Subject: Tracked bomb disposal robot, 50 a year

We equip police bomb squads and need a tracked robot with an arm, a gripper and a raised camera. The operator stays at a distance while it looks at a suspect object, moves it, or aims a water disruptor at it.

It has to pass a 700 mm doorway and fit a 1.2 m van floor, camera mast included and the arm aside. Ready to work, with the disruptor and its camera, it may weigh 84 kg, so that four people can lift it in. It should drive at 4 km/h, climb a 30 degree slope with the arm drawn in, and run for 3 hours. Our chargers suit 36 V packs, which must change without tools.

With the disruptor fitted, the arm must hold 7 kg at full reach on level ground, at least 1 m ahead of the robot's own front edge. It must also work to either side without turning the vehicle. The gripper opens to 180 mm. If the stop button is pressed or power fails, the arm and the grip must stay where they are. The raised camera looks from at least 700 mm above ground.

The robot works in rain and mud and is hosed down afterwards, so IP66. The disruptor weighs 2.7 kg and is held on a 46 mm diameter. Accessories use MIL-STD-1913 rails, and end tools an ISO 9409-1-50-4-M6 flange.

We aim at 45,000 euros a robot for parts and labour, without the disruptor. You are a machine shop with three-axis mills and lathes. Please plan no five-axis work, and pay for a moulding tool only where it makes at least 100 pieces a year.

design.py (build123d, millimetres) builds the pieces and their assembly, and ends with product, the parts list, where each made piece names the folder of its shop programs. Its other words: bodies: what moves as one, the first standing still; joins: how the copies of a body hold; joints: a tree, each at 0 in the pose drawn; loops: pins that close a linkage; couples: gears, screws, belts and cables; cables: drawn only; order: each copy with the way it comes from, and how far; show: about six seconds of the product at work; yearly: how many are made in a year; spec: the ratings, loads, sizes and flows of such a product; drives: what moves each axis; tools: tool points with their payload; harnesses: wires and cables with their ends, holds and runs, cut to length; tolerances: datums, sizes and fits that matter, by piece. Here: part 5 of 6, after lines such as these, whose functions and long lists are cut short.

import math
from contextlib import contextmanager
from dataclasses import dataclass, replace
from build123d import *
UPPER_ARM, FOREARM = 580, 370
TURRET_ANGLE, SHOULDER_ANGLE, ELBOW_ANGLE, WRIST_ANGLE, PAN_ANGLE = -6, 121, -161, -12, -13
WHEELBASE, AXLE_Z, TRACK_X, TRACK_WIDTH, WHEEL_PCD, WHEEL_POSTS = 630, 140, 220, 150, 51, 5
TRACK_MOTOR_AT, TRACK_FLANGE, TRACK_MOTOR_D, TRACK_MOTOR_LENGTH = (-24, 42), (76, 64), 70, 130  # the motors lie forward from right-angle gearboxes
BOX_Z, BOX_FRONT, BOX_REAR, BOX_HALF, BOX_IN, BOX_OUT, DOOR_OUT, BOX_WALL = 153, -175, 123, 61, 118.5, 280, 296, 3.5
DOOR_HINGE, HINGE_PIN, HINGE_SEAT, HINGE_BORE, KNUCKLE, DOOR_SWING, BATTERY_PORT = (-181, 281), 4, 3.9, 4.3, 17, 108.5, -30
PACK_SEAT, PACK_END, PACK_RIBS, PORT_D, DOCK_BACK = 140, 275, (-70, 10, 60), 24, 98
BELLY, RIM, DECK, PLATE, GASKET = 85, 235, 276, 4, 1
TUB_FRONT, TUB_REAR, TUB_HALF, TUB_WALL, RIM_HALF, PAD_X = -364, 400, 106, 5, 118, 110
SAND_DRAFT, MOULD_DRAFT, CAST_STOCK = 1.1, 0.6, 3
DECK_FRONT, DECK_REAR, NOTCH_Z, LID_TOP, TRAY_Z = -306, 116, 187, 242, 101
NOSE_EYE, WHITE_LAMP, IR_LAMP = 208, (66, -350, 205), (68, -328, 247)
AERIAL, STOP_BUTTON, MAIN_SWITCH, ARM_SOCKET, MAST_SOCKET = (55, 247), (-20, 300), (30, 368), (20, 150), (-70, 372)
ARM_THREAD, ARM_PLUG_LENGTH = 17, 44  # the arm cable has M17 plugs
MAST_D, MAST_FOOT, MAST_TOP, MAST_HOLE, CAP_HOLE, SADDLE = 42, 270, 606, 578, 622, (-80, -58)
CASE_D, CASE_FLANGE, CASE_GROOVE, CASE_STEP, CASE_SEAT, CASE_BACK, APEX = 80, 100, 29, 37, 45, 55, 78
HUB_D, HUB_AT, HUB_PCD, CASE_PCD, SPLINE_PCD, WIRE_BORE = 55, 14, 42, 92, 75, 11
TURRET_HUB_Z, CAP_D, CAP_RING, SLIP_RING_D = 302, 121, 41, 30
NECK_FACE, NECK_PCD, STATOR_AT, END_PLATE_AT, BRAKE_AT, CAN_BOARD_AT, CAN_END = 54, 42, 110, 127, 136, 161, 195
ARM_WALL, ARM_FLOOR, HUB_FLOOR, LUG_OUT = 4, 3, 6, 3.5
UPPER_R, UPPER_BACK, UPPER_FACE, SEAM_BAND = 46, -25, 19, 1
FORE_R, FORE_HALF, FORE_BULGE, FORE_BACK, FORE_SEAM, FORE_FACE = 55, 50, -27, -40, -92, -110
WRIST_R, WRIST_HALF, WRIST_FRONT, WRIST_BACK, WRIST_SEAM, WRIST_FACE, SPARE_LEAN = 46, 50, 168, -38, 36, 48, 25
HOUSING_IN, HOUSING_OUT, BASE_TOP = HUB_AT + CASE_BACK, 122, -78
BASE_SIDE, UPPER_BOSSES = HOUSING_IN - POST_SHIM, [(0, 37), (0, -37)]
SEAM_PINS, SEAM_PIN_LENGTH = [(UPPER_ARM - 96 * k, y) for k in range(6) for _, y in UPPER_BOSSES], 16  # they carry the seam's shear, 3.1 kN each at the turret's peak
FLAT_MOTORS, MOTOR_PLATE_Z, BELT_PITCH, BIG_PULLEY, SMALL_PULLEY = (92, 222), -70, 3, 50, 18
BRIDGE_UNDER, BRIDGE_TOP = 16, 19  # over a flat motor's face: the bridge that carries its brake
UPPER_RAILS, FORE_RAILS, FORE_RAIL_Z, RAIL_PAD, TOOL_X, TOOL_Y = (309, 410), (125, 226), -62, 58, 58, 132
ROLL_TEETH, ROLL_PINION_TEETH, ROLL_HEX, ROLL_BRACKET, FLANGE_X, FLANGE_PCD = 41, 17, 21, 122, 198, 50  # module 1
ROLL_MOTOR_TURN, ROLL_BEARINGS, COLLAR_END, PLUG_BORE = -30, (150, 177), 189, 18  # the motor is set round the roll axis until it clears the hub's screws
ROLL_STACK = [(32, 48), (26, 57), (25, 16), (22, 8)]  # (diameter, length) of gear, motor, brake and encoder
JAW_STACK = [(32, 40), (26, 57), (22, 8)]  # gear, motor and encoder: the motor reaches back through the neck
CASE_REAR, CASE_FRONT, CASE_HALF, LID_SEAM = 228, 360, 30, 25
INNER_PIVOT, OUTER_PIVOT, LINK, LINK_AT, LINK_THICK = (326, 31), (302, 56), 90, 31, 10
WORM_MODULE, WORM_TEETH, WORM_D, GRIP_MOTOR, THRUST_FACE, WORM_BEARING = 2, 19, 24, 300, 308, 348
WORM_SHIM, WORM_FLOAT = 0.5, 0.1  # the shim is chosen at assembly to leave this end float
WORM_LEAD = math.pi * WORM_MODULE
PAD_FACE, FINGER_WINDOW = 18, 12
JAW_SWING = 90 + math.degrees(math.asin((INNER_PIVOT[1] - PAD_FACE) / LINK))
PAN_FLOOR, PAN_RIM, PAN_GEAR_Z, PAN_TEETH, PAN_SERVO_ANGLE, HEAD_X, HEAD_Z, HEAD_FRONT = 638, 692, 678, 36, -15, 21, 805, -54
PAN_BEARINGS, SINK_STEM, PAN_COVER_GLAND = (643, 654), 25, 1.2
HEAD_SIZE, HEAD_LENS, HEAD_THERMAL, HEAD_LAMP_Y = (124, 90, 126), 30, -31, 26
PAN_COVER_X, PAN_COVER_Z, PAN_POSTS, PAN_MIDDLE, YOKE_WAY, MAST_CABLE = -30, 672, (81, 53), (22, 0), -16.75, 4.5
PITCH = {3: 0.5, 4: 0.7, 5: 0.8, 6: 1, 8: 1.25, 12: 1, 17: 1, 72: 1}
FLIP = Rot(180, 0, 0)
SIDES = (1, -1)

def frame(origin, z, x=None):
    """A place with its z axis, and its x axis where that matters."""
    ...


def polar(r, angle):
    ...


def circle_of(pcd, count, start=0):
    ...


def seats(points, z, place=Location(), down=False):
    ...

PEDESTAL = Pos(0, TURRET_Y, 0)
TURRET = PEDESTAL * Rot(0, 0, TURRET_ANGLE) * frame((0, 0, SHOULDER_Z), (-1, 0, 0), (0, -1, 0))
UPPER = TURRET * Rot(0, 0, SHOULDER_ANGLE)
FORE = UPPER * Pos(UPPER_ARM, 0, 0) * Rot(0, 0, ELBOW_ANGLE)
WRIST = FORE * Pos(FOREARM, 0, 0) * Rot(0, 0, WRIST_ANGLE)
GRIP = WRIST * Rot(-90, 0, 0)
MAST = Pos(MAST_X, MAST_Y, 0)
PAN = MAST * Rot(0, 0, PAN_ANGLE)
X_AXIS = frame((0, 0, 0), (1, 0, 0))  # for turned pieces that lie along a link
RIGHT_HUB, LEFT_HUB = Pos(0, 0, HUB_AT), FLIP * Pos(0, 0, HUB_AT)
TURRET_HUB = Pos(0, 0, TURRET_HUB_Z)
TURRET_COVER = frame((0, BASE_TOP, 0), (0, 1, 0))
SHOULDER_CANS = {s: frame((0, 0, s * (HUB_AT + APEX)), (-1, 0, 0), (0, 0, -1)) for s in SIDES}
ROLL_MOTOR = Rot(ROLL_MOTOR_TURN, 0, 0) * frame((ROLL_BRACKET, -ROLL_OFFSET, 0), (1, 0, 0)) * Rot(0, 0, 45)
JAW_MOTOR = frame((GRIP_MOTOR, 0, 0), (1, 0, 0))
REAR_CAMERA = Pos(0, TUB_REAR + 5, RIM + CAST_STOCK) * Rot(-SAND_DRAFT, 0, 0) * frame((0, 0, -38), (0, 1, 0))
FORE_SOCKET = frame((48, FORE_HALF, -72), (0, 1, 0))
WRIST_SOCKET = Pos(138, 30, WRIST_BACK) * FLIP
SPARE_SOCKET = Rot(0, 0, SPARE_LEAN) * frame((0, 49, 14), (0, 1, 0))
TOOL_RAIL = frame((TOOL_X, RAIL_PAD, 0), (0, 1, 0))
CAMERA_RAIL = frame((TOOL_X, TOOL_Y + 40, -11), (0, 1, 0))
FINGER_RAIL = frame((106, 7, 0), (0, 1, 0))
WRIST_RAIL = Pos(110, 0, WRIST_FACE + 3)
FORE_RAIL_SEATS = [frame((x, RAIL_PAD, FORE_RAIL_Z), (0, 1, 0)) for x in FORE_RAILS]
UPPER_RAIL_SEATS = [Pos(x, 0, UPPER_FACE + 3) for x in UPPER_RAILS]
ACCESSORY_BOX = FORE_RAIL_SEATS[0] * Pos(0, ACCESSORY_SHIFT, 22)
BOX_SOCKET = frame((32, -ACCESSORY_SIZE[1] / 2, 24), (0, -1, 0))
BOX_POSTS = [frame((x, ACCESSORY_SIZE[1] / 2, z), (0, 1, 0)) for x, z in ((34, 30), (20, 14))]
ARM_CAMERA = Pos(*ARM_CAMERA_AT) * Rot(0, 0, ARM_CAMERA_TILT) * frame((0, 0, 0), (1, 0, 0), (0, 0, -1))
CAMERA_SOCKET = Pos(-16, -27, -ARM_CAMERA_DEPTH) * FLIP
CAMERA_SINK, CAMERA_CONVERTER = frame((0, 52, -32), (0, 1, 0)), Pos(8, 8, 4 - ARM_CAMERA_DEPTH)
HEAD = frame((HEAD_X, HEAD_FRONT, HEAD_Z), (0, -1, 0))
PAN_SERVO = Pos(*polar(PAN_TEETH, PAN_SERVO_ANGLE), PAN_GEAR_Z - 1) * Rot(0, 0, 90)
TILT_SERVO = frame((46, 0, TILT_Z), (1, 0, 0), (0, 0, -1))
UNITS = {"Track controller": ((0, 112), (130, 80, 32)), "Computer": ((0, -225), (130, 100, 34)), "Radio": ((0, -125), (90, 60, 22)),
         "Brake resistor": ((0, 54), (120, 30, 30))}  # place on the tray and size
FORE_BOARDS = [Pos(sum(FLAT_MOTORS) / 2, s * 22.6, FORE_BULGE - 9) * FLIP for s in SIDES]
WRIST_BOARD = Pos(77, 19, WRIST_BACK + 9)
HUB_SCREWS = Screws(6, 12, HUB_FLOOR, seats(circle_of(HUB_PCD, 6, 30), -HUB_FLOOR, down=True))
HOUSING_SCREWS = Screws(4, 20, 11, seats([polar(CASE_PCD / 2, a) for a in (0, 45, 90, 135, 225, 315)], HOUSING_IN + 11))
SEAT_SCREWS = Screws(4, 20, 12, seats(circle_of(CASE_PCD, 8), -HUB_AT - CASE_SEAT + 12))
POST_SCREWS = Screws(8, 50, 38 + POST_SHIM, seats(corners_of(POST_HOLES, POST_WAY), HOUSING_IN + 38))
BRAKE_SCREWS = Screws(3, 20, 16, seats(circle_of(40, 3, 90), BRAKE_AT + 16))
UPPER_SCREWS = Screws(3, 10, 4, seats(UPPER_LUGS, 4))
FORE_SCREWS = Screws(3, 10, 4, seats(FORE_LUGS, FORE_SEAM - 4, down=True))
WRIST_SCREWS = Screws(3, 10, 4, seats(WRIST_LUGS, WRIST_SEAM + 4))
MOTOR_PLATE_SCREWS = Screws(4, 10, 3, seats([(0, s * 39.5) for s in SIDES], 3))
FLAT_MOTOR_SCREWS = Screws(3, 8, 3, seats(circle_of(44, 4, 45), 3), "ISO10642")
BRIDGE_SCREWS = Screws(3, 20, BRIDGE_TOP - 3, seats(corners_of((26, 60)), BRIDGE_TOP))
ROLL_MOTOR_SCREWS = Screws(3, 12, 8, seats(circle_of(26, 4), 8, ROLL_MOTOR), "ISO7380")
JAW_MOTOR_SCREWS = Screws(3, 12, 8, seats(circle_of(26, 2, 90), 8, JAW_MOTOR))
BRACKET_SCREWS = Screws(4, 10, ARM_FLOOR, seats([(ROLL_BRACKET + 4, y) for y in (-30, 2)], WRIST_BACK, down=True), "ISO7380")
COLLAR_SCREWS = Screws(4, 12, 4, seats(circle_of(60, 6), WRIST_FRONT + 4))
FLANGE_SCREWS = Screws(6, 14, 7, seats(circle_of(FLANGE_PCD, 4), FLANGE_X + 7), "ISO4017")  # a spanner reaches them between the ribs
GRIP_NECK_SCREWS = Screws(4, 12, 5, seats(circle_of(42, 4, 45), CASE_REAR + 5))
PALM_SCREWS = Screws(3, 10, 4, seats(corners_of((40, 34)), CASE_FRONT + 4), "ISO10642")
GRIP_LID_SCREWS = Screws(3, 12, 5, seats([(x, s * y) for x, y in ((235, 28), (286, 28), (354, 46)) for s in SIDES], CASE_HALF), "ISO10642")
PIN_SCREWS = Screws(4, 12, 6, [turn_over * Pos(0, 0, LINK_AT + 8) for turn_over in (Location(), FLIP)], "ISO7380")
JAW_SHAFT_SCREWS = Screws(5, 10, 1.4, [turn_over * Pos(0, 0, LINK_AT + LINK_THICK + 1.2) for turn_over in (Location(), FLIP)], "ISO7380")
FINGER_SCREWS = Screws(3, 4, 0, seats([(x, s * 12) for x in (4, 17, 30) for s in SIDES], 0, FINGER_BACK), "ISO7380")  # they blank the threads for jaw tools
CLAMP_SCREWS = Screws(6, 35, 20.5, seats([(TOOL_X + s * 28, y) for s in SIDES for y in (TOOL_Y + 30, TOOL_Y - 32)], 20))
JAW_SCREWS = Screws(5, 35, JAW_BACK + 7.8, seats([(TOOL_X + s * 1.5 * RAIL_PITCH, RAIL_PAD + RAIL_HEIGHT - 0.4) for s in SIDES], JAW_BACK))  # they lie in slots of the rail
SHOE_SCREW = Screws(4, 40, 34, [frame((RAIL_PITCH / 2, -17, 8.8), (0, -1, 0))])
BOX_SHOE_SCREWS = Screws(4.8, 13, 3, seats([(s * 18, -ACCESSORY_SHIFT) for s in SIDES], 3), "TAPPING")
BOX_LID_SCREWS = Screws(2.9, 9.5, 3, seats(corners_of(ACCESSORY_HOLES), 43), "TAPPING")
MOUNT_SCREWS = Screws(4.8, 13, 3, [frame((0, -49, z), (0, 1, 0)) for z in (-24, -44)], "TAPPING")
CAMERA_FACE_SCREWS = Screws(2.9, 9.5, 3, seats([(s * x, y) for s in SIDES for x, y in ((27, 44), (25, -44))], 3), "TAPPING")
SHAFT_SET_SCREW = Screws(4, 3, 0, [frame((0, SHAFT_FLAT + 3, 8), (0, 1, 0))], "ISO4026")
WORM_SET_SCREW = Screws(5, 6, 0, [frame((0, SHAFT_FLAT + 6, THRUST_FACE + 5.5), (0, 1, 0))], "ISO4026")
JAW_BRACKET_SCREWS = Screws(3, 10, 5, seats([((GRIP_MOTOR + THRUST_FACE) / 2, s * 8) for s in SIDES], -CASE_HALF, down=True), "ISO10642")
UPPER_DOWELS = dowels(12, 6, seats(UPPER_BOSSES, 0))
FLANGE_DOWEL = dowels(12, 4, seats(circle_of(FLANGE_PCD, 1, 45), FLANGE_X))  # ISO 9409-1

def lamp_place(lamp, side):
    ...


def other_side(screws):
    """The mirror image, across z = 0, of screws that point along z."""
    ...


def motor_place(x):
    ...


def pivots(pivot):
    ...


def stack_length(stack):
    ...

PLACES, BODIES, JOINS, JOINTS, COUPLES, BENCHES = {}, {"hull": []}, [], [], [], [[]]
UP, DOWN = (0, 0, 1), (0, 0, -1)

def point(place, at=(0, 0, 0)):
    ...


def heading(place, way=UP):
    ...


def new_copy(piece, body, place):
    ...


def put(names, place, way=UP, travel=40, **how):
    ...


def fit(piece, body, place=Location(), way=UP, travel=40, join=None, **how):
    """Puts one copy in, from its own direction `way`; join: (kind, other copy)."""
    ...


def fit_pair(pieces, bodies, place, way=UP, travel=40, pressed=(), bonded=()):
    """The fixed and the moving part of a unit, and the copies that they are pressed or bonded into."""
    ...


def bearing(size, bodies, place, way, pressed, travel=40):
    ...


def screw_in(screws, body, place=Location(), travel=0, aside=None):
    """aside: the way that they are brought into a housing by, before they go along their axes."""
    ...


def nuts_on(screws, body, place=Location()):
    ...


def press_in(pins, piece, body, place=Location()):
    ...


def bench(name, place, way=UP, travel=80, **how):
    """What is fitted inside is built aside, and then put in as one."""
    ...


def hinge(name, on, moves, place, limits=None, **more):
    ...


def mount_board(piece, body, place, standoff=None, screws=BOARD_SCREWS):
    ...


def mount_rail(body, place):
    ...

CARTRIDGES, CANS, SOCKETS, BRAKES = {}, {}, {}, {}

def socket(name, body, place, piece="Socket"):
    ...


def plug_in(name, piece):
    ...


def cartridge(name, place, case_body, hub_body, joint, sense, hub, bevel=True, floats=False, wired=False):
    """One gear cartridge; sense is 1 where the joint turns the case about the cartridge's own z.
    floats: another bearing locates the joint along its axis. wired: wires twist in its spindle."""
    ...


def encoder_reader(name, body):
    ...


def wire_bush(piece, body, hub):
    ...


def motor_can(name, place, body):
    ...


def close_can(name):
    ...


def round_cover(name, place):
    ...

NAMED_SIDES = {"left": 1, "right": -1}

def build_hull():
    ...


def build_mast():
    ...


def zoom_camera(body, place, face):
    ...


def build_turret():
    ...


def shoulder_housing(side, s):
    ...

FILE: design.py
def build_arm():
    fit("Post shim", "turret", TURRET * Pos(0, 0, -BASE_SIDE - HOUSING_IN), DOWN)
    with bench("left shoulder", TURRET, DOWN):
        shoulder_housing("Left", -1)
        with bench("left shoulder cartridge", TURRET):
            cartridge("left shoulder", TURRET * LEFT_HUB, "turret", "upper arm", "shoulder", 1, hub=UPPER * LEFT_HUB)
        screw_in(other_side(HOUSING_SCREWS), "turret", TURRET)
    screw_in(other_side(POST_SCREWS), "turret", TURRET)
    motor_can("left shoulder", TURRET * SHOULDER_CANS[-1], "turret")
    round_cover("turret", TURRET * TURRET_COVER)
    with bench("upper arm shell", UPPER, travel=40):
        shell = fit("Upper arm shell", "upper arm", UPPER)
        press_in(UPPER_DOWELS, shell, "upper arm", UPPER)
        pins = [fit("Spring pin", "upper arm", seat, travel=SEAM_PIN_LENGTH, join=("press", shell)) for seat in seats(SEAM_PINS, 0, UPPER)]
    screw_in(HUB_SCREWS, "upper arm", UPPER * LEFT_HUB)
    elbow_hub = UPPER * Pos(UPPER_ARM, 0, 0) * LEFT_HUB
    ends = {"elbow": (FORE * Rot(0, 0, 180) * LEFT_HUB, elbow_hub, "upper arm", -1), "wrist pitch": (FORE * Pos(FOREARM, 0, 0) * LEFT_HUB, WRIST * LEFT_HUB, "wrist", 1)}
    with bench("forearm", FORE, DOWN, 30):
        forearm = fit("Forearm shell", "forearm", FORE)
        for (name, (place, hub, hub_body, sense)), x, end, board in zip(ends.items(), FLAT_MOTORS, (0, FOREARM), FORE_BOARDS):
            mount_board("Servo board", "forearm", FORE * board)
            with bench(f"{name} cartridge", place, travel=90):
                cartridge(name, place, "forearm", hub_body, name, sense, bevel=False, hub=hub, wired=True)
                fit("Case O-ring", "forearm", place * Pos(0, 0, CASE_GROOVE - 1.3), DOWN)
            screw_in(SEAT_SCREWS, "forearm", FORE * Pos(end, 0, 0))
            motor, spin = FORE * motor_place(x), f"{name} rotor"
            with bench(f"{name} motor", motor):
                fit("Motor plate", "forearm", motor)
                _, shaft = fit_pair(("Flat motor", "Flat motor shaft"), ("forearm", spin), motor, DOWN)
                screw_in(FLAT_MOTOR_SCREWS, "forearm", motor)
                pulley = fit("Small pulley", spin, motor, join=("glue", shaft))
                screw_in(SHAFT_SET_SCREW, spin, motor)
            screw_in(MOTOR_PLATE_SCREWS, "forearm", motor)
            belt = fit(f"{name.split()[0].title()} belt", "forearm", place * Rot(0, 0, 180), in_place="wound")
            encoder_reader(name, "forearm")
            fit("Brake bridge", "forearm", motor)
            screw_in(BRIDGE_SCREWS, "forearm", motor)
            brake = motor * Pos(0, 0, BRIDGE_TOP - BRAKE_AT)
            BRAKES[name], _ = fit_pair(("Brake body", "Brake disc"), ("forearm", spin), brake)
            screw_in(replace(BRAKE_SCREWS, kind="ISO7380"), "forearm", brake)
            hinge(spin, "forearm", spin, motor)
            COUPLES.append({"follows": spin, "drive": f"{name} input", "between": [pulley, CARTRIDGES[name]["wheel"]], "belt": belt})
        socket("forearm", "forearm", FORE * FORE_SOCKET)
        for seat in FORE_RAIL_SEATS:
            mount_rail("forearm", FORE * seat)
    screw_in(HUB_SCREWS, "upper arm", elbow_hub)
    wire_bush(shell, "upper arm", elbow_hub)
    along = WRIST * X_AXIS
    with bench("wrist", WRIST, travel=90):
        shell = fit("Wrist shell", "wrist", WRIST)
        fit("Pinion bush", "wrist", WRIST * ROLL_MOTOR * Pos(0, 0, 30), join=("press", shell))
        mount_board("Twin board", "wrist", WRIST * WRIST_BOARD)
        socket("wrist", "wrist", WRIST * WRIST_SOCKET)
        socket("spare", "wrist", WRIST * SPARE_SOCKET)
        fit("Dust cap", "wrist", WRIST * SPARE_SOCKET)
        with bench("roll collar", along, travel=30):
            collar = fit("Roll collar", "wrist", along)
            bearing("6805", ("wrist", "gripper"), along * Pos(0, 0, ROLL_BEARINGS[1]), UP, (collar, "Roll shaft-1"))
            fit("Roll seal", "wrist", along * Pos(0, 0, COLLAR_END - 4.3), join=("press", collar))
        screw_in(COLLAR_SCREWS, "wrist", along)
        with bench("roll shaft", along, travel=70):  # a sleeve through the empty inner seat backs the outer bearing
            spindle = fit("Roll shaft", "gripper", along)
            press_in(FLANGE_DOWEL, spindle, "gripper", along)
        bearing("6805", ("wrist", "gripper"), along * Pos(0, 0, ROLL_BEARINGS[0]), DOWN, (collar, spindle), 30)  # drawn in by both rings, with a bolt through the hollow shaft
        gear = fit("Roll gear", "gripper", along, path=[(0, 0, -22), (0, 70, 0)])
        fit("Shaft circlip 20", "gripper", along * Pos(0, 0, 132.8), DOWN, 10, join=("snap", spindle))
    screw_in(HUB_SCREWS, "wrist", WRIST * LEFT_HUB)
    wire_bush(shell, "wrist", WRIST * LEFT_HUB)
    with bench("roll drive", WRIST, path=[(-12.5, 0, 0), (0, 0, 80)]):
        bracket = fit("Roll bracket", "wrist", WRIST)
        with bench("roll motor", WRIST * ROLL_MOTOR, DOWN):
            shaft = WRIST * ROLL_MOTOR * Rot(0, 0, ROLL_MOTOR_TURN * ROLL_TEETH / ROLL_PINION_TEETH - 45)
            put([new_copy("Roll motor", "wrist", WRIST * ROLL_MOTOR), new_copy("Roll motor shaft", "roll pinion", shaft)], shaft)
            pinion = fit("Roll pinion", "roll pinion", shaft, join=("glue", "Roll motor shaft-1"))
            screw_in(SHAFT_SET_SCREW, "roll pinion", shaft)
        screw_in(ROLL_MOTOR_SCREWS, "wrist", WRIST)
        fit_pair(("Small slip ring body", "Small slip ring rotor"), ("wrist", "gripper"), along * Pos(0, 0, 130) * FLIP, bonded=(bracket, None))
    screw_in(BRACKET_SCREWS, "wrist", WRIST)
    fit("Upper arm seal", "upper arm", UPPER, travel=90)
    with bench("upper arm cover", UPPER, travel=120):
        cover = fit("Upper arm cover", "upper arm", UPPER)
        JOINS.extend([pin, cover, "press"] for pin in pins)
        with bench("right shoulder cartridge", UPPER):
            cartridge("right shoulder", TURRET * RIGHT_HUB, "turret", "upper arm", "shoulder", -1, hub=UPPER * RIGHT_HUB, wired=True)
        screw_in(HUB_SCREWS, "upper arm", UPPER * RIGHT_HUB)
        wire_bush(cover, "upper arm", UPPER * RIGHT_HUB)
        for seat in UPPER_RAIL_SEATS:
            mount_rail("upper arm", UPPER * seat)
    screw_in(UPPER_SCREWS, "upper arm", UPPER)
    fit("Post shim", "turret", TURRET)
    with bench("right shoulder", TURRET, travel=40):
        shoulder_housing("Right", 1)
    screw_in(HOUSING_SCREWS, "turret", TURRET)
    screw_in(POST_SCREWS, "turret", TURRET)
    motor_can("right shoulder", TURRET * SHOULDER_CANS[1], "turret")
    for side, hub, s in (("right", RIGHT_HUB, 1), ("left", LEFT_HUB, -1)):
        round_cover(f"{side} shoulder", TURRET * hub * Pos(0, 0, HOUSING_OUT - HUB_AT))
    for name in CANS:
        close_can(name)
    hinge("shoulder", "turret", "upper arm", TURRET, [-20 - SHOULDER_ANGLE, 180 - SHOULDER_ANGLE])
    hinge("elbow", "upper arm", "forearm", FORE * Pos(0, 0, -32), [-4, 216])
    hinge("wrist pitch", "forearm", "wrist", WRIST * Pos(0, 0, -32), [-90 - WRIST_ANGLE, 90 - WRIST_ANGLE], after={"elbow": 70})
    hinge("wrist roll", "wrist", "gripper", along * Pos(0, 0, 170), after={"elbow": 70, "jaws": round(JAW_SWING - 1)})
    hinge("roll pinion", "wrist", "roll pinion", WRIST * ROLL_MOTOR)
    COUPLES.append({"follows": "roll pinion", "drive": "wrist roll", "ratio": -ROLL_TEETH / ROLL_PINION_TEETH, "between": [pinion, gear]})


LOOPS = []

def build_gripper():
    along = GRIP * X_AXIS
    fit("Gripper neck", "gripper", WRIST * X_AXIS)
    wheels = {}
    with bench("gripper case", along, travel=20):
        case = fit("Gripper case", "gripper", GRIP)
        for inner, outer in zip(pivots(INNER_PIVOT), pivots(OUTER_PIVOT)):
            fit("Shaft bush", "gripper", GRIP * Pos(*inner, -15.9) * FLIP, join=("press", case))
            fit("Lip seal 12", "gripper", GRIP * Pos(*inner, 3.3 - CASE_HALF) * FLIP, join=("press", case))
            fit("Pin bush", "gripper", GRIP * Pos(*outer, -30.9), DOWN, join=("press", case))
    screw_in(GRIP_NECK_SCREWS.at(X_AXIS), "gripper", GRIP, aside=(0, 0, 60))
    _, shaft = fit_pair(("Jaw motor", "Jaw motor shaft"), ("gripper", "worm"), GRIP * JAW_MOTOR, travel=170)  # through the seat of the palm
    with bench("jaw motor bracket", GRIP, path=[(21, 0, 0), (0, 0, 60)]):
        bracket = fit("Jaw motor bracket", "gripper", GRIP)
        fit("Thrust washer", "gripper", along * Pos(0, 0, THRUST_FACE), join=("glue", bracket))  # it takes the thrust of opening
    screw_in(JAW_MOTOR_SCREWS, "gripper", GRIP)
    screw_in(JAW_BRACKET_SCREWS, "gripper", GRIP)
    for side, inner in zip(NAMED_SIDES, pivots(INNER_PIVOT)):
        place = GRIP * Pos(*inner, 0) * Rot(0, 0, -90)
        fit("Jaw shaft", f"{side} crank", place, travel=80)
        wheels[side] = fit("Worm wheel", f"{side} crank", place, travel=65)
    worm = fit("Worm", "worm", along, travel=60, join=("glue", shaft), lead=WORM_LEAD, at=point(along))
    screw_in(WORM_SET_SCREW, "worm", along)
    fit("Worm shim", "worm", along * Pos(0, 0, WORM_BEARING - WORM_SHIM))
    with bench("palm", along, travel=20):
        palm = fit("Palm", "gripper", along)
        bearing("7200", ("gripper", "worm"), along * Pos(0, 0, WORM_BEARING), DOWN, (palm, worm))  # it takes the thrust of the grip
    screw_in(PALM_SCREWS, "gripper", along)
    with bench("gripper lid", GRIP, travel=35):
        lid = fit("Gripper lid", "gripper", GRIP)
        for inner, outer in zip(pivots(INNER_PIVOT), pivots(OUTER_PIVOT)):
            fit("Shaft bush", "gripper", GRIP * Pos(*inner, 15.9), join=("press", lid))
            fit("Lip seal 12", "gripper", GRIP * Pos(*inner, CASE_HALF - 3.3), join=("press", lid))
            fit("Pin bush", "gripper", GRIP * Pos(*outer, 20.9), join=("press", lid))  # it also locates the lid
    screw_in(GRIP_LID_SCREWS, "gripper", GRIP)
    for side, half in zip(NAMED_SIDES, (GRIP, GRIP * FLIP)):
        crank, guide, finger = f"{side} crank", f"{side} guide link", f"{side} finger"
        inner, outer = half * Pos(*INNER_PIVOT, 0), half * Pos(*OUTER_PIVOT, 0)
        root, knuckle = inner * Pos(0, LINK, 0), outer * Pos(0, LINK, 0)
        top = UP if side == "left" else DOWN
        fit("Link pin", guide, outer, top, 68)
        with bench(finger, half, (0, 1, 0), 20):
            blade = fit("Finger", finger, root)
            fit("Finger pad", finger, root * frame((108, 3 - PAD_FACE, 0), (0, -1, 0)), join=("glue", blade))
            mount_rail(finger, root * FINGER_RAIL)
            screw_in(FINGER_SCREWS, finger, root)
            for place, body in ((root, crank), (knuckle, guide)):
                for turn_over in (Location(), FLIP):
                    fit("Pin bush", finger, place * turn_over * Pos(0, 0, 20.9), join=("press", blade))
                fit("Link pin", body, place, travel=70)
        for s in SIDES:
            level = Pos(0, 0, s * (LINK_AT + LINK_THICK / 2)) * Rot(0, 0, 90)
            fit("Inner link", crank, inner * level, (0, 0, s), 15)
            fit("Outer link", guide, outer * level, (0, 0, s), 15)
            fit("Washer M5", crank, inner * Rot(90 - 90 * s, 0, 0) * Pos(0, 0, LINK_AT + LINK_THICK), travel=10)
        screw_in(JAW_SHAFT_SCREWS, crank, inner)
        for place, body in ((root, crank), (outer, guide), (knuckle, guide)):
            screw_in(PIN_SCREWS, body, place)
        hinge("jaws" if side == "left" else crank, "gripper", crank, inner * FLIP, [0, round(JAW_SWING, 1)] if side == "left" else None)
        hinge(guide, "gripper", guide, outer * FLIP)
        hinge(finger, crank, finger, root)
        LOOPS.append({"between": [finger, guide], "at": point(knuckle), "axis": heading(knuckle)})
    hinge("worm", "gripper", "worm", along * Pos(0, 0, INNER_PIVOT[0]))
    COUPLES.append({"follows": "worm", "drive": "jaws", "ratio": WORM_TEETH, "between": [worm, wheels["left"]]})
    COUPLES.append({"follows": "right crank", "drive": "worm", "ratio": 1 / WORM_TEETH, "between": [wheels["right"], worm]})


def mount_gripper():
    along = GRIP * X_AXIS
    with bench("gripper", along, travel=30):
        build_gripper()
    for seat in FLANGE_SCREWS.seats:
        x, y, _ = seat.position
        fit("Hexagon bolt M6x14", "gripper", along * seat, path=[(0, 0, FLANGE_SCREWS.length + 1), (2 * x, 2 * y, 0)])


def close_arm():
    fit("Forearm seal", "forearm", FORE * Pos(0, 0, FORE_SEAM) * FLIP)
    fit("Forearm cover", "forearm", FORE, DOWN)
    screw_in(FORE_SCREWS, "forearm", FORE)
    fit("Wrist seal", "wrist", WRIST * Pos(0, 0, WRIST_SEAM))
    fit("Wrist cover", "wrist", WRIST)
    screw_in(WRIST_SCREWS, "wrist", WRIST)
    mount_rail("wrist", WRIST * WRIST_RAIL)


def clamp_shoe(piece, body, rail):
    fit(piece, body, rail, path=[(0, -3, 0), (0, 0, 20)])
    fit("Shoe jaw", body, rail, (0, 1, 0), 15)
    screw_in(SHOE_SCREW, body, rail)
    nuts_on(SHOE_SCREW, body, rail)


def fit_accessories():
    box = FORE * ACCESSORY_BOX
    clamp_shoe("Box shoe", "forearm", FORE * FORE_RAIL_SEATS[0])
    shell = fit("Accessory box", "forearm", box)
    screw_in(BOX_SHOE_SCREWS, "forearm", box)
    fit("Accessory module", "forearm", box, join=("glue", shell))
    socket("box", "forearm", box * BOX_SOCKET)
    fit("Panel nut", "forearm", box * BOX_SOCKET * Pos(0, 0, -4) * FLIP, travel=10)
    for piece, place in zip(("Red terminal", "Black terminal"), BOX_POSTS):
        fit(piece, "forearm", box * place)
        fit("Terminal nut", "forearm", box * place * Pos(0, 0, -4) * FLIP, travel=10)
    fit("Accessory seal", "forearm", box * Pos(0, 0, 40))
    fit("Accessory lid", "forearm", box)
    screw_in(BOX_LID_SCREWS, "forearm", box)
    rail, camera = mount_rail("wrist", WRIST * TOOL_RAIL), WRIST * ARM_CAMERA
    clamp = fit("Left tool clamp", "tool", WRIST, DOWN, 20)
    jaw = fit("Rail jaw", "tool", WRIST, travel=60)
    locks = {f"rail screw {k}": 45 * 360 for k in (1, 2)}
    for (lock, turns), seat in zip(locks.items(), JAW_SCREWS.at(WRIST).seats):
        screw_in(replace(JAW_SCREWS, seats=[seat]), lock)
        JOINTS.append({"name": lock, "type": "screw", "on": "tool", "moves": lock, "at": point(seat), "axis": heading(seat), "pitch": PITCH[5], "range": [0, turns], "comes_out": True})
    mount_rail("tool", WRIST * CAMERA_RAIL)
    fit("Disruptor", "tool", WRIST * Pos(0, TOOL_Y, 0) * X_AXIS, (0, 1, 0), join=("clamp", clamp))
    fit("Right tool clamp", "tool", WRIST)
    screw_in(CLAMP_SCREWS, "tool", WRIST)
    clamp_shoe("Camera mount", "tool", WRIST * CAMERA_RAIL)  # without the disruptor it goes on the wrist's or the forearm's rail
    shell = fit("Arm camera shell", "tool", camera, (0, 1, 0))
    screw_in(MOUNT_SCREWS, "tool", camera, travel=120)
    socket("camera", "tool", camera * CAMERA_SOCKET)
    fit("Panel nut", "tool", camera * CAMERA_SOCKET * Pos(0, 0, -4) * FLIP, travel=60)
    fit("Camera converter", "tool", camera * CAMERA_CONVERTER, travel=120, join=("glue", shell))
    with bench("arm camera face", camera):
        face = fit("Arm camera face", "tool", camera)
        fit("Lamp ring", "tool", camera, DOWN, join=("glue", face))
        zoom_camera("tool", camera, face)
    screw_in(CAMERA_FACE_SCREWS, "tool", camera)
    with bench("camera heat sink", camera * CAMERA_SINK, travel=40):
        sink = fit("Camera heat sink", "tool", camera * CAMERA_SINK, join=("glue", shell))
        fit("Gap pad", "tool", camera * CAMERA_SINK * Pos(0, 0, -SINK_STEM) * FLIP, join=("glue", sink))
    for piece, names in (("Arm plug", ("arm", "pedestal")), ("Plug", ("mast", "forearm", "box", "camera")), ("Angled plug", ("wrist",))):
        for name in names:
            plug_in(name, piece)
    JOINTS.append({"name": "tool carrier", "type": "slide", "on": "wrist", "moves": "tool", "at": point(WRIST * TOOL_RAIL), "axis": heading(WRIST, (1, 0, 0)), "range": [0, 520], "after": locks, "comes_out": True,
                   "holds_by": [jaw, rail]})


for stage in (build_hull, build_mast, build_turret, build_arm, mount_gripper, close_arm, fit_accessories):
    stage()


# ======== Wiring ========
# Rails   PACK   36 V, 30 A       each pack through its own 30 A fuse and ideal diode; the Computer keeps the sum of all drives within 30 A
#         DRIVE  36 V, 30 A       two soft-starting switches in series, one on each contact of the stop button, watched on CHECK; without it all brakes close.
#                                 The Track controller's chopper and the Brake resistor take the braking energy of all drives from 43.5 V, also after a stop
#         TRACK  36 V, 28 A       30 A fuse on DRIVE: Track controller, which shares it between the track motors (16.5 A each at most), and their brakes, which its stop input closes
#         TURRET, LEFT, RIGHT  36 V, 3.2 A each    4 A fuses on DRIVE: the three motor cans, each with its own pair through the turret's slip ring
#         FORE   36 V, 10 A       12 A fuse on DRIVE: forearm, wrist and gripper, through the slip ring and the hollow spindles
#         COIL   36 V, 0.2 A      0.5 A fuse on each Servo board: its brake
#         AUX    36 V, 0.4 A      1 A fuse on a joint board: accessory box, Camera converter, spare socket, roll brake
#         +12V_CAMERA  12 V, 0.5 A    Camera converter, which bears 75 V: the arm camera and its lamps
#         +12V   12 V, 2.5 A      3 A fuse, main switch, first converter: stop circuit, Computer with its cameras and lamps, Radio
#         +12V_MAST  12 V, 2.3 A, 3.1 A peak    5 A converter on DRIVE, 4 A fuse: the mast's servos, cameras and lamps, which the stop button cuts too
# Drives  turret, both shoulder sides, elbow, wrist pitch: a Servo board each (J3 motor, Hall sensors and brake, J4 encoder), on the CAN bus
#         wrist roll and jaws: Twin board (J2, J3, with their absolute encoders); pan and tilt: bus servos on +12V_MAST and CAN
# Sensors nose and rear cameras and the nose lamps on the Computer; zoom cameras on single-pair Ethernet (T1), their lamps on them
HARNESSES = []


def cores(size, amps, kind="silicone", **nets):
    """Wires of one size, in AWG unless it says otherwise: net=colour."""
    return [(net.replace("V12", "+12V").replace("V3", "+3V3"), f"{'AWG' * isinstance(size, int)}{size} {colour} {kind}", amps) for net, colour in nets.items()]


def feed(rail, size, amps, colour):
    """A fused rail of the arm, and its own return."""
    return cores(size, amps, "PTFE flex", **{rail: colour, f"{rail}_GND": "black"})


CAN, T1 = cores(28, 0.05, CAN_H="white", CAN_L="blue"), cores(28, 0.02, T1_P="orange", T1_N="green")
FEEDS = {"FORE": feed("FORE", 16, 10, "red"), "TURRET": feed("TURRET", 22, 3.2, "brown"), "LEFT": feed("LEFT", 22, 3.2, "yellow"), "RIGHT": feed("RIGHT", 22, 3.2, "violet")}
ARM_POWER, AUX, MAST_POWER = sum(FEEDS.values(), []), cores(28, 0.3, AUX="red", GND="black"), cores(22, 2.3, "PTFE", V12_MAST="red", GND="black")
HEAD_POWER = cores(24, 0.8, "PTFE flex", V12_MAST="red", GND="black")
# Through the joints the bus is of unjacketed PTFE wires, twisted in pairs, and tied so that it lies untwisted at mid-travel:
# 110 degrees each way on 111 mm at the elbow are 990 degrees a metre, of the 1710 that the feed bears and the 4400 of the data wires.
JOINT_BUS = FEEDS["FORE"] + cores(28, 0.05, "PTFE flex", CAN_H="white", CAN_L="blue", T1_P="orange", T1_N="green")
HALLS = cores(28, 0.02, V3="red", HALL_1="white", HALL_2="yellow", HALL_3="green", GND="black")
BRAKE_WIRES, ENCODER = cores(26, 0.2, COIL="red", BRAKE="brown"), cores(28, 0.05, V3="red", CLOCK="yellow", DATA="green", GND="black")
VIDEO, LAMP = cores(28, 0.1, V12="red", VIDEO="yellow", GND="black"), cores(28, 0.1, LAMP="red", GND="black")
BUS_PINS, MOTOR_PINS, AUX_PINS = "+36V CAN_H T1_P GND CAN_L T1_N", "+3V3 HALL_1 HALL_2 HALL_3 GND U V W COIL BRAKE", "AUX CAN_H CAN_L GND T1_P T1_N"
# Sockets, plugs and slip rings have these pins on both their sides, whichever of them a harness uses.
DATA_PINS, FEED_PINS = "CAN_H CAN_L T1_P T1_N", " ".join([*FEEDS, *[f"{rail}_GND" for rail in FEEDS]])
ARM_PINS, MAST_PINS, TOOL_PINS = f"{FEED_PINS} {DATA_PINS}", f"+12V_MAST GND {DATA_PINS}", f"AUX GND {DATA_PINS}"
SOCKET_PINS = {**dict.fromkeys(SOCKETS, TOOL_PINS), "arm": ARM_PINS, "pedestal": ARM_PINS, "mast": MAST_PINS}
HEAVY_CONTACTS = {"amps": 13, "mm2": 1.35}  # Micro-Fit+


def phases(size, amps):
    return cores(size, amps, U="yellow", V="red", W="blue")


def geared(motor):
    return cores(24, 1.5, "PTFE flex", **{f"{motor}_1": "red", f"{motor}_2": "blue"}) + cores(28, 0.02, "PTFE flex", **{"V3": "orange", f"{motor}_CLOCK": "white", f"{motor}_DATA": "yellow", "GND": "black"})


def header(board, ref, nets="", **more):
    return {"board": board, "ref": ref, "nets": nets, **more}


def bus_header(board, ref, rail="FORE"):
    """On a joint board, whichever rail feeds it is called +36V."""
    return header(board, ref, BUS_PINS.replace("+36V", rail).replace("GND", f"{rail}_GND"), called={rail: "+36V", f"{rail}_GND": "GND"}, **HEAVY_CONTACTS)


def port(copy, by, at, out=UP, place=Location(), **more):
    return {"on": copy, "by": by, "at": point(place, at), "out": heading(place, out), "row": heading(place, (0, 1, 0) if abs(out[0]) > 0.1 else (1, 0, 0)), **more}


def socket_back(name):
    return port(SOCKETS[name]["copy"], "solder", (0, 0, -8), DOWN, SOCKETS[name]["place"], nets=SOCKET_PINS[name])


def cable_plug(name, at=(0, 0, 40), out=UP):
    return port(SOCKETS[name]["copy"], "M12 8", at, out, SOCKETS[name]["place"], drawn=SOCKETS[name]["plug"], nets=SOCKET_PINS[name], amps=12, mm2=1, keyed="by colour ring")


def arm_plug(name):
    return port(SOCKETS[name]["copy"], "M17 12", (0, 0, ARM_PLUG_LENGTH), UP, SOCKETS[name]["place"], drawn=SOCKETS[name]["plug"], nets=SOCKET_PINS[name])


def inline(copy, place, at, out, **more):
    """One half of a plug pair where sub-assemblies part."""
    return port(copy, "Micro-Fit 2x3", at, out, place, **more)


def threaded(end):
    """An end that gets its housing once the wires are threaded."""
    return {**end, "fitted_in_place": True}


def way(place, *points):
    return [point(place, p) for p in points]


def tie(copy, place, at, up, along=(1, 0, 0), after=None):
    """A cable tie on a mount that is stuck to a piece as soon as that, or `after`, is in place."""
    def insert(steps):
        for k, step in enumerate(steps):
            if (after or copy) in step.get("put", ()):
                return steps.insert(k + 1, {"put": [mount], "from": heading(seat), "travel": 10})
            insert(step.get("steps", ()))

    seat = place * frame(at, up, along)
    mount = new_copy("Tie mount", next(body for body, names in BODIES.items() if copy in names), seat)
    JOINS.append([mount, copy, "glue"])
    insert(BENCHES[0])
    return {"tie": mount, "at": point(seat, (0, 0, 5.7)), "along": heading(place, along)}


def harness(name, after, root, *branches, cable=None, cover=None):
    """Wires from one end along each branch: (wires, free length, points and holds in turn, far end). Data lines run as twisted pairs."""
    def pin(end, wires, net):
        return (end.get("nets", "").split() or [wire[0] for wire in wires]).index(net) + 1

    def label(net, far):
        return ">".join(dict.fromkeys(end.get("called", {}).get(net, net) for end in (root, far)))

    def closed(end, wires):
        if end.get("by") in ("lead", "solder") and len(wires) > 3 and not cable:
            face, nets = frame(end["at"], end["out"], end["row"]), end["by"] == "solder" and end.get("nets", "").split() or [wire[0] for wire in wires]
            end["pins"] = {str(pin(end, wires, net)): point(face, (*p, 0)) for net, p in zip(nets, circle_of(end.pop("pitch", 0.6) * len(nets), len(nets)))}
        return {key: value for key, value in end.items() if key not in ("nets", "called")}

    every = list({wire[0]: wire for branch in branches for wire in branch[0]}.values())
    entry = {"name": name, **({"after": after} if after else {}), "ends": {"a": closed(root, every)}, "holds": {}, "runs": [], "wires": [], "cables": []}
    for key, (wires, *route, far) in zip("bcde", branches):
        entry["ends"][key], via = closed(far, wires), ["a"]
        for stop in route:
            via.append(f"h{len(entry['holds']) + 1}" if isinstance(stop, dict) else stop)
            if isinstance(stop, dict):
                entry["holds"][via[-1]] = stop
        entry["runs"].append({"via": [*via, key], **({"cover": cover} if cover else {})})
        pins = {net: [label(net, far), str(pin(root, every, net)), str(pin(far, wires, net)), size, amps] for net, size, amps in wires}
        jackets = [(*cable, wires)] if cable else [("1x2x0.08 flex twisted pair", 1.6, pair) for pair in (CAN, T1) if pair[0] in wires and cover != "twisted"]
        for kind, d, inside in jackets:
            entry["cables"].append({"kind": kind, "d": d, "from": "a", "to": key, **({"cores": [pins.pop(wire[0]) for wire in inside]} if inside else {})})
        entry["wires"] += [[net, f"a.{a}", f"{key}.{b}", size, amps] for net, a, b, size, amps in pins.values()]
    HARNESSES.append(entry)


def wire_hull():
    def on_unit(name, by, x, y, **more):
        return port(f"{name}-1", by, (x, y, TRAY_Z + 2 + UNITS[name][1][2]), keyed="by colour and reach", **more)

    def on_wall(side, z, *ys):
        """Ties in a row along the tub's wall, with the free lengths between them."""
        lean, stops = math.radians(SAND_DRAFT), []
        for before, y in zip((0, *ys), ys):
            x = side * (TUB_HALF - TUB_WALL + 0.02 - (RIM + CAST_STOCK - z) * math.tan(lean))
            stops += [abs(y - before) + 3, tie("Hull tub-1", Location(), (x, y, z), (-side * math.cos(lean), 0, math.sin(lean)), (0, 1, 0))]
        return stops[1:]

    def motor_lead(k, side, y, angle):
        x, z = polar(1, angle)
        return port(f"Track motor-{k}", "lead", (side * (TRACK_MOTOR_AT[1] + x * TRACK_MOTOR_D / 2), y, AXLE_Z + z * TRACK_MOTOR_D / 2), (side * x, 0, z))

    board, after, supply = "Power board-1", "Track-2", cores(22, 1.7, V12="red", GND="black")
    for k, (side, s) in enumerate(NAMED_SIDES.items(), 1):
        dock = port(f"Battery-{k}", "XT60", (s * DOCK_BACK, BATTERY_PORT, BOX_Z), (-s, 0, 0), drawn=f"Pack dock-{k}", fitted_in_place=True, mm2=6)
        harness(f"Pack {side}", after, header(board, f"J{k}", mm2=6), (cores("6 mm2", 30, GND="black", **{f"PACK_{k}": "red"}), 95, [s * 42, -30, 160], [s * 62, -30, 164], dock))
        harness(f"Track motor {side}", after, on_unit("Track controller", "MR60", s * 46, 140), (phases(12, 16.5), 145, [s * 46, 146, 192], [s * 44, 180, 212], [s * 42, 210, 200], motor_lead(k, s, 215, 90)))
        harness(f"Track sensors {side}", after, on_unit("Track controller", "JST PH 7", s * 16, 140), (HALLS + BRAKE_WIRES, 130, [s * 16, 146, 175], [s * 14, 175, 197], [s * 14, 202, 191], motor_lead(k, s, 208, 120)), cover="braid")
    harness("Track supply", after, header(board, "J3", mm2=6), (cores("6 mm2", 28, GND="black", TRACK="red"), 135, [-30, 28, 165], [-30, 62, 184], [-30, 96, 172], on_unit("Track controller", "XT60", -30, 104, mm2=6)))
    harness("Brake resistor", after, on_unit("Track controller", "XT30", 44, 108), (cores(16, 3, TRACK="red", CHOPPER="brown"), 90, [44, 98, 165], [44, 68, 160], on_unit("Brake resistor", "lead", 44, 58)))
    harness("Track stop", after, header(board, "J10"), (cores(24, 0.02, STOP_B="yellow", GND="black"), 105, [12, 34, 150], [14, 70, 160], on_unit("Track controller", "JST PH 2", 14, 82)), cover="twisted")
    harness("Track bus", after, on_unit("Computer", "JST GH 2", 30, -185),
            (CAN, 150, [38, -180, 170], [82, -150, 176], *on_wall(1, 176, -95, 45), 100, [88, 76, 176], [62, 86, 164], on_unit("Track controller", "JST GH 2", 58, 86)), cover="twisted")
    harness("Computer supply", after, header(board, "J8"), (supply + cores(22, 0.01, CHECK="yellow"), 150, [56, -75, 146], [56, -170, 158], on_unit("Computer", "JST XH 3", 55, -183)))
    harness("Radio supply", after, header(board, "J9"), (supply, 90, [35, -70, 146], [30, -102, 152], on_unit("Radio", "JST XH 2", 30, -108)))
    harness("Radio data", after, on_unit("Computer", "JST GH 2", 0, -185), (T1, 100, [0, -178, 158], [0, -132, 152], on_unit("Radio", "JST GH 2", 0, -125)), cover="twisted")
    harness("Aerial lead", after, on_unit("Radio", "SMA", 30, -140),
            ([], 150, [38, -136, 185], [80, -112, 208], *on_wall(1, 208, -66, 60, 190), 100, [88, 226, 200], [66, 244, 196], port("Aerial-1", "SMA", (*AERIAL, LID_TOP - 9), DOWN)), cable=("coax RG178", 1.8))
    harness("Stop button", after, header(board, "J7", "LOOP_A STOP_A - LOOP_B STOP_B"), (cores(24, 0.02, LOOP_A="red", STOP_A="orange", LOOP_B="brown", STOP_B="yellow"), 96, [-4, 35, 146], [0, 66, 144],
            tie("Track controller-1", Location(), (0, 96, TRAY_Z + 34), UP, (0, 1, 0), "@electronics"), 250, [0, 160, 150], [0, 225, 180], [0, 275, 186], [-16, 302, 190], port("Stop button-1", "solder", (*STOP_BUTTON, LID_TOP - 32), DOWN, pitch=2)), cover="twisted")
    harness("Main switch", after, header(board, "J5", "LOGIC - - SWITCHED"), (cores(22, 1.2, LOGIC="red", SWITCHED="orange"), 130, [60, 36, 160], [84, 62, 190], *on_wall(1, 192, 95, 195, 295), 140,
            [84, 340, 194], [46, 366, 192], port("Main switch-1", "solder", (*MAIN_SWITCH, LID_TOP - 18), DOWN, pitch=5)))
    harness("Arm feed", after, socket_back("arm"), (ARM_POWER, 170, [8, 150, 203], [-62, 135, 186], *on_wall(-1, 176, 100), 150, [-84, 30, 176], [-64, 0, 158],
            header(board, "J4", FEED_PINS, called={f"{rail}_GND": "GND" for rail in FEEDS}, **HEAVY_CONTACTS)),
            (CAN + T1, 175, [12, 142, 214], [-60, 115, 200], *on_wall(-1, 192, 65, -20, -105), 150, [-80, -150, 190], [-36, -180, 175], on_unit("Computer", "JST GH 4", -30, -185)), cover="twisted")
    harness("Mast feed", after, socket_back("mast"), (MAST_POWER, 125, [-72, 366, 198], [-86, 335, 200], *on_wall(-1, 208, 290, 150, 10), 165, [-82, -40, 204], [-42, -62, 165], header(board, "J6")),
            (CAN + T1, 120, [-62, 362, 208], [-78, 335, 218], *on_wall(-1, 221, 290, 150, 10, -130), 150, [-85, -180, 212], [-58, -210, 175], on_unit("Computer", "JST GH 4", -56, -215)), cover="twisted")
    harness("Rear camera", after, on_unit("Computer", "JST GH 3", 56, -215),
            (VIDEO, 150, [58, -210, 175], [85, -178, 212], *on_wall(1, 221, -124, 10, 150, 290), 165, [60, 338, 215], [8, 352, 202], port("Rear camera-1", "lead", (0, 0, -16), DOWN, REAR_CAMERA)), cover="twisted")
    harness("Nose camera", after, on_unit("Computer", "JST GH 3", 0, -262), (VIDEO, 135, [0, -266, 185], [0, -290, 207], port("Nose camera-1", "lead", (0, -323, NOSE_EYE), (0, 1, 0))), cover="twisted")
    for k, s in enumerate(SIDES, 1):
        for piece, lamp, y, z, length in (("White lamp", WHITE_LAMP, -262, 203, 145), ("Infrared lamp", IR_LAMP, -248, 226, 165)):
            harness(f"{piece} {k}", after, on_unit("Computer", "JST GH 2", s * 56, y), (LAMP, length, [s * 60, y - 6, z - 28], [s * 67, -296, z], port(f"{piece}-{k}", "lead", (0, 0, -12), DOWN, lamp_place(lamp, s))))
    harness("Arm cable", None, arm_plug("arm"), (ARM_POWER + CAN + T1, 210, [20, 145, 322], [18, 112, 347], [12, 60, 330], [5, 28, 320], arm_plug("pedestal")), cable=("2x1.3 + 6x0.34 + 2x2x0.08 PUR cable, twisted pairs", 8))


def wire_mast():
    def bush(copy, at, along):
        return {"by": copy, "at": point(MAST, at), "along": along}

    harness("Mast cable", "Small slip ring body-1", threaded(cable_plug("mast")),
            (MAST_POWER + CAN + T1, 325, [-70, 385, 335], [-85, 425, 352], [-88, 470, 330], [-86, 488, 270], [-108, 478, 236], bush("Mast bush-1", (0, 0, MAST_FOOT), UP),
             340, *way(MAST, (-6, 0, 400), (-12, 0, 545), (-2, 0, 573)), bush("Cable bush-1", (19.5, 0, MAST_HOLE), (1, 0, 0)), 95, *way(MAST, (52, 0, 600)), bush("Cable bush-2", (16, 0, CAP_HOLE), (-1, 0, 0)),
             55, *way(MAST, (-2, 0, 636)), port("Small slip ring body-1", "lead", (0, 0, 664), DOWN, MAST, nets=MAST_PINS)), cable=("2x0.34 + 2x2x0.08 PUR cable, twisted pairs", MAST_CABLE))
    harness("Head", "Small slip ring body-1", port("Small slip ring rotor-1", "lead", (0, 0, PAN_RIM), UP, PAN, nets=MAST_PINS),
            (HEAD_POWER + T1, 245, *way(PAN, (4, 0, 701), (10, 0, 709), (4, 0, 717), (-8, 0, 717), (-17, 0, 725), (-17, 0, 765), (-12, 20, 782), (15, 50, 800), (46, 45, 805)),
             port("Zoom camera-1", "JST PH 4", (HEAD_LENS, 0, -72), DOWN, PAN * HEAD, fitted_in_place=True)),
            (HEAD_POWER + CAN, 90, *way(PAN, (4, -8, 703), (22, -14, 706), (22, -14, 722), (6, -11, 727)), port("Servo case-2", "JST PH 4", (-7, 0, -30), DOWN, PAN * TILT_SERVO)),
            (HEAD_POWER + CAN, 50, *way(PAN, (1, 6, 701), (3, 14, 697), (4, 22, 688)), {"by": "tape", "on": "Pan box-1", "at": point(PAN, (5, 27.6, 677)), "along": DOWN}, 36, port("Servo case-1", "JST PH 4", (25, 10, -14), (0, 1, 0), PAN * PAN_SERVO)))
    head = PAN * HEAD
    harness("Thermal camera", "Lamp bar-2", port("Zoom camera-1", "JST GH 3", (HEAD_LENS - 26, 0, -55), (-1, 0, 0), head), (VIDEO, 60, *way(head, (-24, 0, -50)), port("Thermal camera-1", "lead", (HEAD_THERMAL, 0, -22), DOWN, head)))
    for k, s in enumerate(SIDES, 1):
        harness(f"Head lamp {k}", "Lamp bar-2", port("Zoom camera-1", "JST GH 2", (HEAD_LENS - 26, s * 16, -36), (-1, 0, 0), head, keyed="either fits"),
                (LAMP, 55, *way(head, (-22, s * 23, -30)), port(f"Lamp bar-{k}", "lead", (HEAD_THERMAL + 2, s * HEAD_LAMP_Y, -6), DOWN, head)))


def through_can(name, side, length):
    """The way from a bevel room, where sealant in the wire hole keeps the wires off the gears, past the stator to the top of the board."""
    x, place = side * 1.7, CANS[name]["place"]
    hold = {"by": "glue", "on": "Turret base-1" if name == "turret" else f"{name.capitalize()} housing-1", "at": point(place, (x, 21, 26)), "along": heading(place)}
    return [hold, length, *way(place, (x, 21, 62), (x, 21.5, 92), (x, 33, 104), (x, 37.4, 112), (x, 37, 123), (x, 32, 136), (3 * x, 29, 165), (5 * x, 26, 183))]


def through_post(x, side):
    return way(TURRET, (x, -101, side * 36), (x, -102, side * 78), (x, -90, side * 93), (x, -42, side * 92))


def ring_lead(angle, y):
    x, z = polar(1, angle)
    return port("Turret slip ring body-1", "lead", (x * SLIP_RING_D / 2, y, z * SLIP_RING_D / 2), (x, 0, z), TURRET, nets=ARM_PINS)

def wire_turret():
    harness("Pedestal", "Turret slip ring rotor-1", socket_back("pedestal"),
            (ARM_POWER + CAN + T1, 185, *way(PEDESTAL, (0, 70, 290), (0, 45, 285), (0, 18, 285), (0, 3, 293), (0, 0, 310), (0, 0, 350)), port("Turret slip ring rotor-1", "lead", (0, 0, APEX - 7), DOWN, PEDESTAL * TURRET_HUB, nets=ARM_PINS)))
    feeds = {"turret": (ring_lead(105, -90), way(TURRET, (-12, -92, 23)), -1)}
    for side, s in (("right", 1), ("left", -1)):
        feeds[f"{side} shoulder"] = (ring_lead(s * 70, -95), through_post(11.5, s) + way(TURRET, (4, -30, s * 94), (-12, -27, s * 94)), -s)
    for name, (lead, route, s) in feeds.items():
        can, gear, rail = CANS[name], CARTRIDGES[name], name.split()[0].upper()
        harness(f"Bus {name}", can["board"], lead, (FEEDS[rail] + CAN, 32 if name == "turret" else 190, *route, *through_can(name, -1, 197), threaded(bus_header(can["board"], "J1", rail))), cover="twisted")
        harness(f"Encoder {name}", can["board"], port(gear["reader"], "lead", (24, s * 5, 77), (0, s, 0), gear["place"]),
                (ENCODER, 63, *way(gear["place"], (20, s * 16, 76), (2, s * 21, 75), (-16, s * 21, 76)), *through_can(name, 1, 212), *way(can["place"], (20, 14, 184)), threaded(header(can["board"], "J4"))), cover="twisted")
        harness(f"Motor {name}", can["board"], threaded(header(can["board"], "J3", MOTOR_PINS)),
                (HALLS + phases(22, 3), 110, *way(can["place"], (7, 0, 189), (2, -22, 185), (0, -30, 168), (0, -30, 145)), port(can["stator"], "lead", (0, -30, STATOR_AT + 14), UP, can["place"])),
                (BRAKE_WIRES, 90, *way(can["place"], (13, 0, 188), (13, -21, 183), (12, -29, 166), (11, -30, 152)), port(can["brake"], "solder", (*polar(23, -70), BRAKE_AT + 9), (*polar(1, -70), 0), can["place"], row=heading(can["place"]))))


def wire_arm():
    bus, after, boards = JOINT_BUS, "Servo board-5", ("Servo board-3", "Servo board-4")
    housing, under_cover, in_arm = "Right shoulder housing-1", (TURRET, (25, -4, 102)), (UPPER, (150, 0, 9))
    harness("Shoulder feed", after, ring_lead(35, -89),
            (bus, 185, *way(TURRET, (21, -93, 20)), *through_post(16.5, 1), threaded(inline(housing, *under_cover, (0, -1, 0), mates="Shoulder link.a", **HEAVY_CONTACTS))), cover="twisted")
    harness("Shoulder link", "Hub bush-4", threaded(inline(housing, *under_cover, (0, 1, 0), mates="Shoulder feed.b", after=after, **HEAVY_CONTACTS)),
            (bus, 255, *way(TURRET, (20, 15, 105), (7, 16, 112), (1, 5, 109), (0, 0, 92), (0, 0, 20)), *way(UPPER, (5, 0, 3), (22, 0, -4), (55, 0, -1)), tie("Upper arm cover-1", UPPER, (95, 0, UPPER_FACE - ARM_FLOOR), DOWN),
             50, inline("Upper arm cover-1", *in_arm, (-1, 0, 0), mates="Arm bus.a", **HEAVY_CONTACTS)), cover="twisted")
    floor = [tie("Upper arm shell-1", UPPER, (x, 0, UPPER_BACK + ARM_FLOOR), UP) for x in (270, 370, 470)]
    harness("Arm bus", "Upper arm seal-1", inline("Upper arm cover-1", *in_arm, (1, 0, 0), mates="Shoulder link.b", **HEAVY_CONTACTS),
            (bus, 136, *way(UPPER, (215, 22, -8)), floor[0], 103, floor[1], 103, floor[2], 360, *way(UPPER, (530, 0, 0), (555, 0, 13), (575, 0, 8)), *way(FORE, (0, 0, -14), (0, 0, -90), (5, 2, -103), (20, 9, -106), (56, 30, -98), (88, 39, -93)),
             tie("Forearm shell-1", FORE, (112, FORE_HALF - ARM_WALL, -83), (0, -1, 0)), 75, *way(FORE, (138, 24, -84), (147, 12, -72)), threaded(bus_header(boards[0], "J1"))), cover="twisted")
    harness("Forearm bus", after, bus_header(boards[0], "J2"), (bus, 95, *way(FORE, (134, 18, -72), (139, -4, -76), (146, -26, -72)), bus_header(boards[1], "J1")), cover="twisted")
    harness("Wrist bus", after, bus_header(boards[1], "J2"),
            (bus, 175, *way(FORE, (134, -19, -80), (165, -26, -98), (222, -39, -94)), tie("Forearm shell-1", FORE, (265, ARM_WALL - FORE_HALF, -83), (0, 1, 0)), 300, *way(FORE, (310, -30, -96), (350, -9, -106), (365, -2, -103)),
             *way(WRIST, (0, 0, -90), (0, 0, -10), (2, 8, 14), (16, 32, 20)), tie("Wrist shell-1", WRIST, (42, WRIST_HALF - ARM_WALL, 20), (0, -1, 0)), 51, *way(WRIST, (63, 34, 12)), threaded(bus_header("Twin board-1", "J1"))), cover="twisted")
    motor_ways = (way(FORE, (162, 6, -68), (146, 0, -64)), way(FORE, (168, -28, -70), (176, -8, -66)))
    reader_ways = ([115, *way(FORE, (-18, -26, -93), (20, -38, -92)), tie("Forearm shell-1", FORE, (66, ARM_WALL - FORE_HALF, -84), (0, 1, 0)), 180, *way(FORE, (92, -39, -92), (124, -30, -94), (170, 10, -90))],
                   [140, *way(FORE, (388, 26, -93), (350, 38, -92)), tie("Forearm shell-1", FORE, (280, FORE_HALF - ARM_WALL, -84), (0, -1, 0)), 170, *way(FORE, (222, 38, -94), (192, 24, -93), (186, 0, -88), (182, -26, -68))])
    for k, (name, s) in enumerate((("elbow", 1), ("wrist pitch", -1))):
        harness(f"Motor {name}", after, header(boards[k], "J3", MOTOR_PINS), (HALLS + phases(22, 4), 65, *motor_ways[k], port(f"Flat motor-{k + 1}", "lead", (FLAT_MOTORS[k] + s * 30, 0, -60), (s, 0, 0), FORE)),
                (BRAKE_WIRES, 90, *way(FORE, (FLAT_MOTORS[k] + s * 55, -4, -92)), port(BRAKES[name], "solder", (FLAT_MOTORS[k] + s * 23, 0, MOTOR_PLATE_Z - BRIDGE_TOP - 9), (s, 0, 0), FORE)))
        harness(f"Encoder {name}", after, port(CARTRIDGES[name]["reader"], "lead", (24, -5, 77), (0, -1, 0), CARTRIDGES[name]["place"]), (ENCODER, *reader_ways[k], header(boards[k], "J4")), cover="twisted")
    harness("Forearm socket", after, socket_back("forearm"), (AUX + CAN, 205, *way(FORE, (48, 32, -75), (54, 27, -90), (90, 22, -100), (165, 30, -94), (181, 30, -70)), header(boards[0], "J5", AUX_PINS)), cover="twisted")
    harness("Camera socket", after, socket_back("wrist"), (AUX + CAN + T1, 70, *way(WRIST, (134, 30, -12), (118, 30, -4), (101, 28, -10)), header("Twin board-1", "J4", AUX_PINS)), cover="twisted")
    harness("Spare socket", after, socket_back("spare"), (AUX + CAN, 145, *way(WRIST, (-6, 22, 8), (30, 18, 4), (72, 20, 8), (83, 31, -4)), header("Twin board-1", "J5", AUX_PINS)))
    harness("Roll motor", after, header("Twin board-1", "J2"), (geared("ROLL") + cores(28, 0.1, AUX="violet", BRAKE="brown"), 65, *way(WRIST, (92, 9, -6), (80, 7, 2), (68, -2, 2)),
            port("Roll motor-1", "lead", (ROLL_STACK[1][0] / 2, 0, -58), (1, 0, 0), WRIST * ROLL_MOTOR * Rot(0, 0, -45))))
    harness("Jaw feed", after, header("Twin board-1", "J3"), (geared("JAW"), 65, *way(WRIST, (95, 20, -2), (92, 10, 8), (98, 1, 2)), port("Small slip ring body-2", "lead", (110, 0, 0), (-1, 0, 0), WRIST)))
    coil = way(GRIP, *[(148 + 3.5 * k, *polar(6.5, 90 * k)) for k in range(8)])  # its slack lets the plug out of the roll shaft
    harness("Jaw motor", after, port("Small slip ring rotor-2", "lead", (138, 0, 0), (1, 0, 0), GRIP),
            (geared("JAW"), 92, *coil, threaded(port("Jaw motor-1", "Micro-Fit 2x3", (0, 0, -stack_length(JAW_STACK)), DOWN, GRIP * JAW_MOTOR))))


def wire_accessories():
    box, camera, cable = FORE * ACCESSORY_BOX, WRIST * ARM_CAMERA, ("3x2x0.08 PUR cable, twisted pairs", 6)
    harness("Accessory cable", None, cable_plug("forearm"), (AUX + CAN, 330, *way(FORE, (40, 128, -50), (45, 150, 20), (85, 140, 84), (135, 112, 86)), cable_plug("box")), cable=cable)
    harness("Camera cable", None, cable_plug("wrist", (0, -26, 21), (0, -1, 0)),
            (AUX + CAN + T1, 450, *way(WRIST, (124, 104, -57), (60, 150, -52), (-20, 172, -52), (-85, 190, -52), (-107, 232, -46), (-80, 262, -15)), cable_plug("camera")), cable=cable)
    harness("Accessory supply", "Black terminal-1", socket_back("box"), (AUX + CAN, 105, *way(box, (24, -35, 20), (-15, -18, 15)), port("Accessory module-1", "JST GH 4", (-22, 12, 14), (0, -1, 0), box, keyed="by reach")))
    harness("Accessory terminals", "Black terminal-1", port("Accessory module-1", "JST XH 2", (0, 24, 16), (1, 0, 0), box),
            *[(cores(24, 1, **{f"OUT_{colour.upper()}": colour}), 55, port(f"{colour.title()} terminal-1", "solder", (0, 0, -10), DOWN, box * post)) for colour, post in zip(("red", "black"), BOX_POSTS)])
    harness("Arm camera", "Camera converter-1", socket_back("camera"), (T1, 115, *way(camera, (-20, -20, -94), (-24, 6, -102), (-10, 22, -98)), port("Zoom camera-2", "JST GH 2", (0, 10, -72), DOWN, camera)),
            (AUX, 55, *way(camera, (-12, -20, -92), (-2, -6, -92)), port("Camera converter-1", "solder", (-8, -8, 10), UP, camera * CAMERA_CONVERTER)))
    harness("Camera supply", "Camera converter-1", port("Camera converter-1", "solder", (8, 8, 10), UP, camera * CAMERA_CONVERTER),
            (cores(26, 0.5, V12_CAMERA="red", GND="black"), 95, *way(camera, (22, 12, -90), (25, -10, -98), (12, -22, -94)), port("Zoom camera-2", "JST PH 2", (8, -12, -72), DOWN, camera)))
    harness("Lamp ring", "Lens window-2", port("Zoom camera-2", "JST GH 2", (0, -26, -30), (0, -1, 0), camera, keyed="by reach"), (LAMP, 37, *way(camera, (0, -40, -22)), port("Lamp ring-1", "lead", (0, -37, -1.6), DOWN, camera)))


for stage in (wire_hull, wire_mast, wire_turret, wire_arm, wire_accessories):
    stage()

# The tool's own thin lead, which the operator rigs by hand to the accessory box.
BREECH = WRIST * frame((-272, TOOL_Y + 8, -28), (-1, 0, 0))
CURL = [Pos(-110, -38, 12 + 1.5 * k) * Rot(0, 0, 90 * k - 40) * Pos(19, 0) for k in range(5)]  # one loose turn, which the wrist draws out as it pitches
CABLES = [{"d": 1.6, "finish": "black rubber", "through": [
    ["tool", point(BREECH), heading(BREECH)], ["tool", point(BREECH, (20, 46, 88)), heading(BREECH, (0, 1, 0))],
    *[["forearm", point(post * place), heading(post * place, (0, 1, 0))] for place in CURL],
    ["forearm", point(post, (0, 0, 17)), heading(post, DOWN)]]} for post in (FORE * ACCESSORY_BOX * seat for seat in BOX_POSTS)]
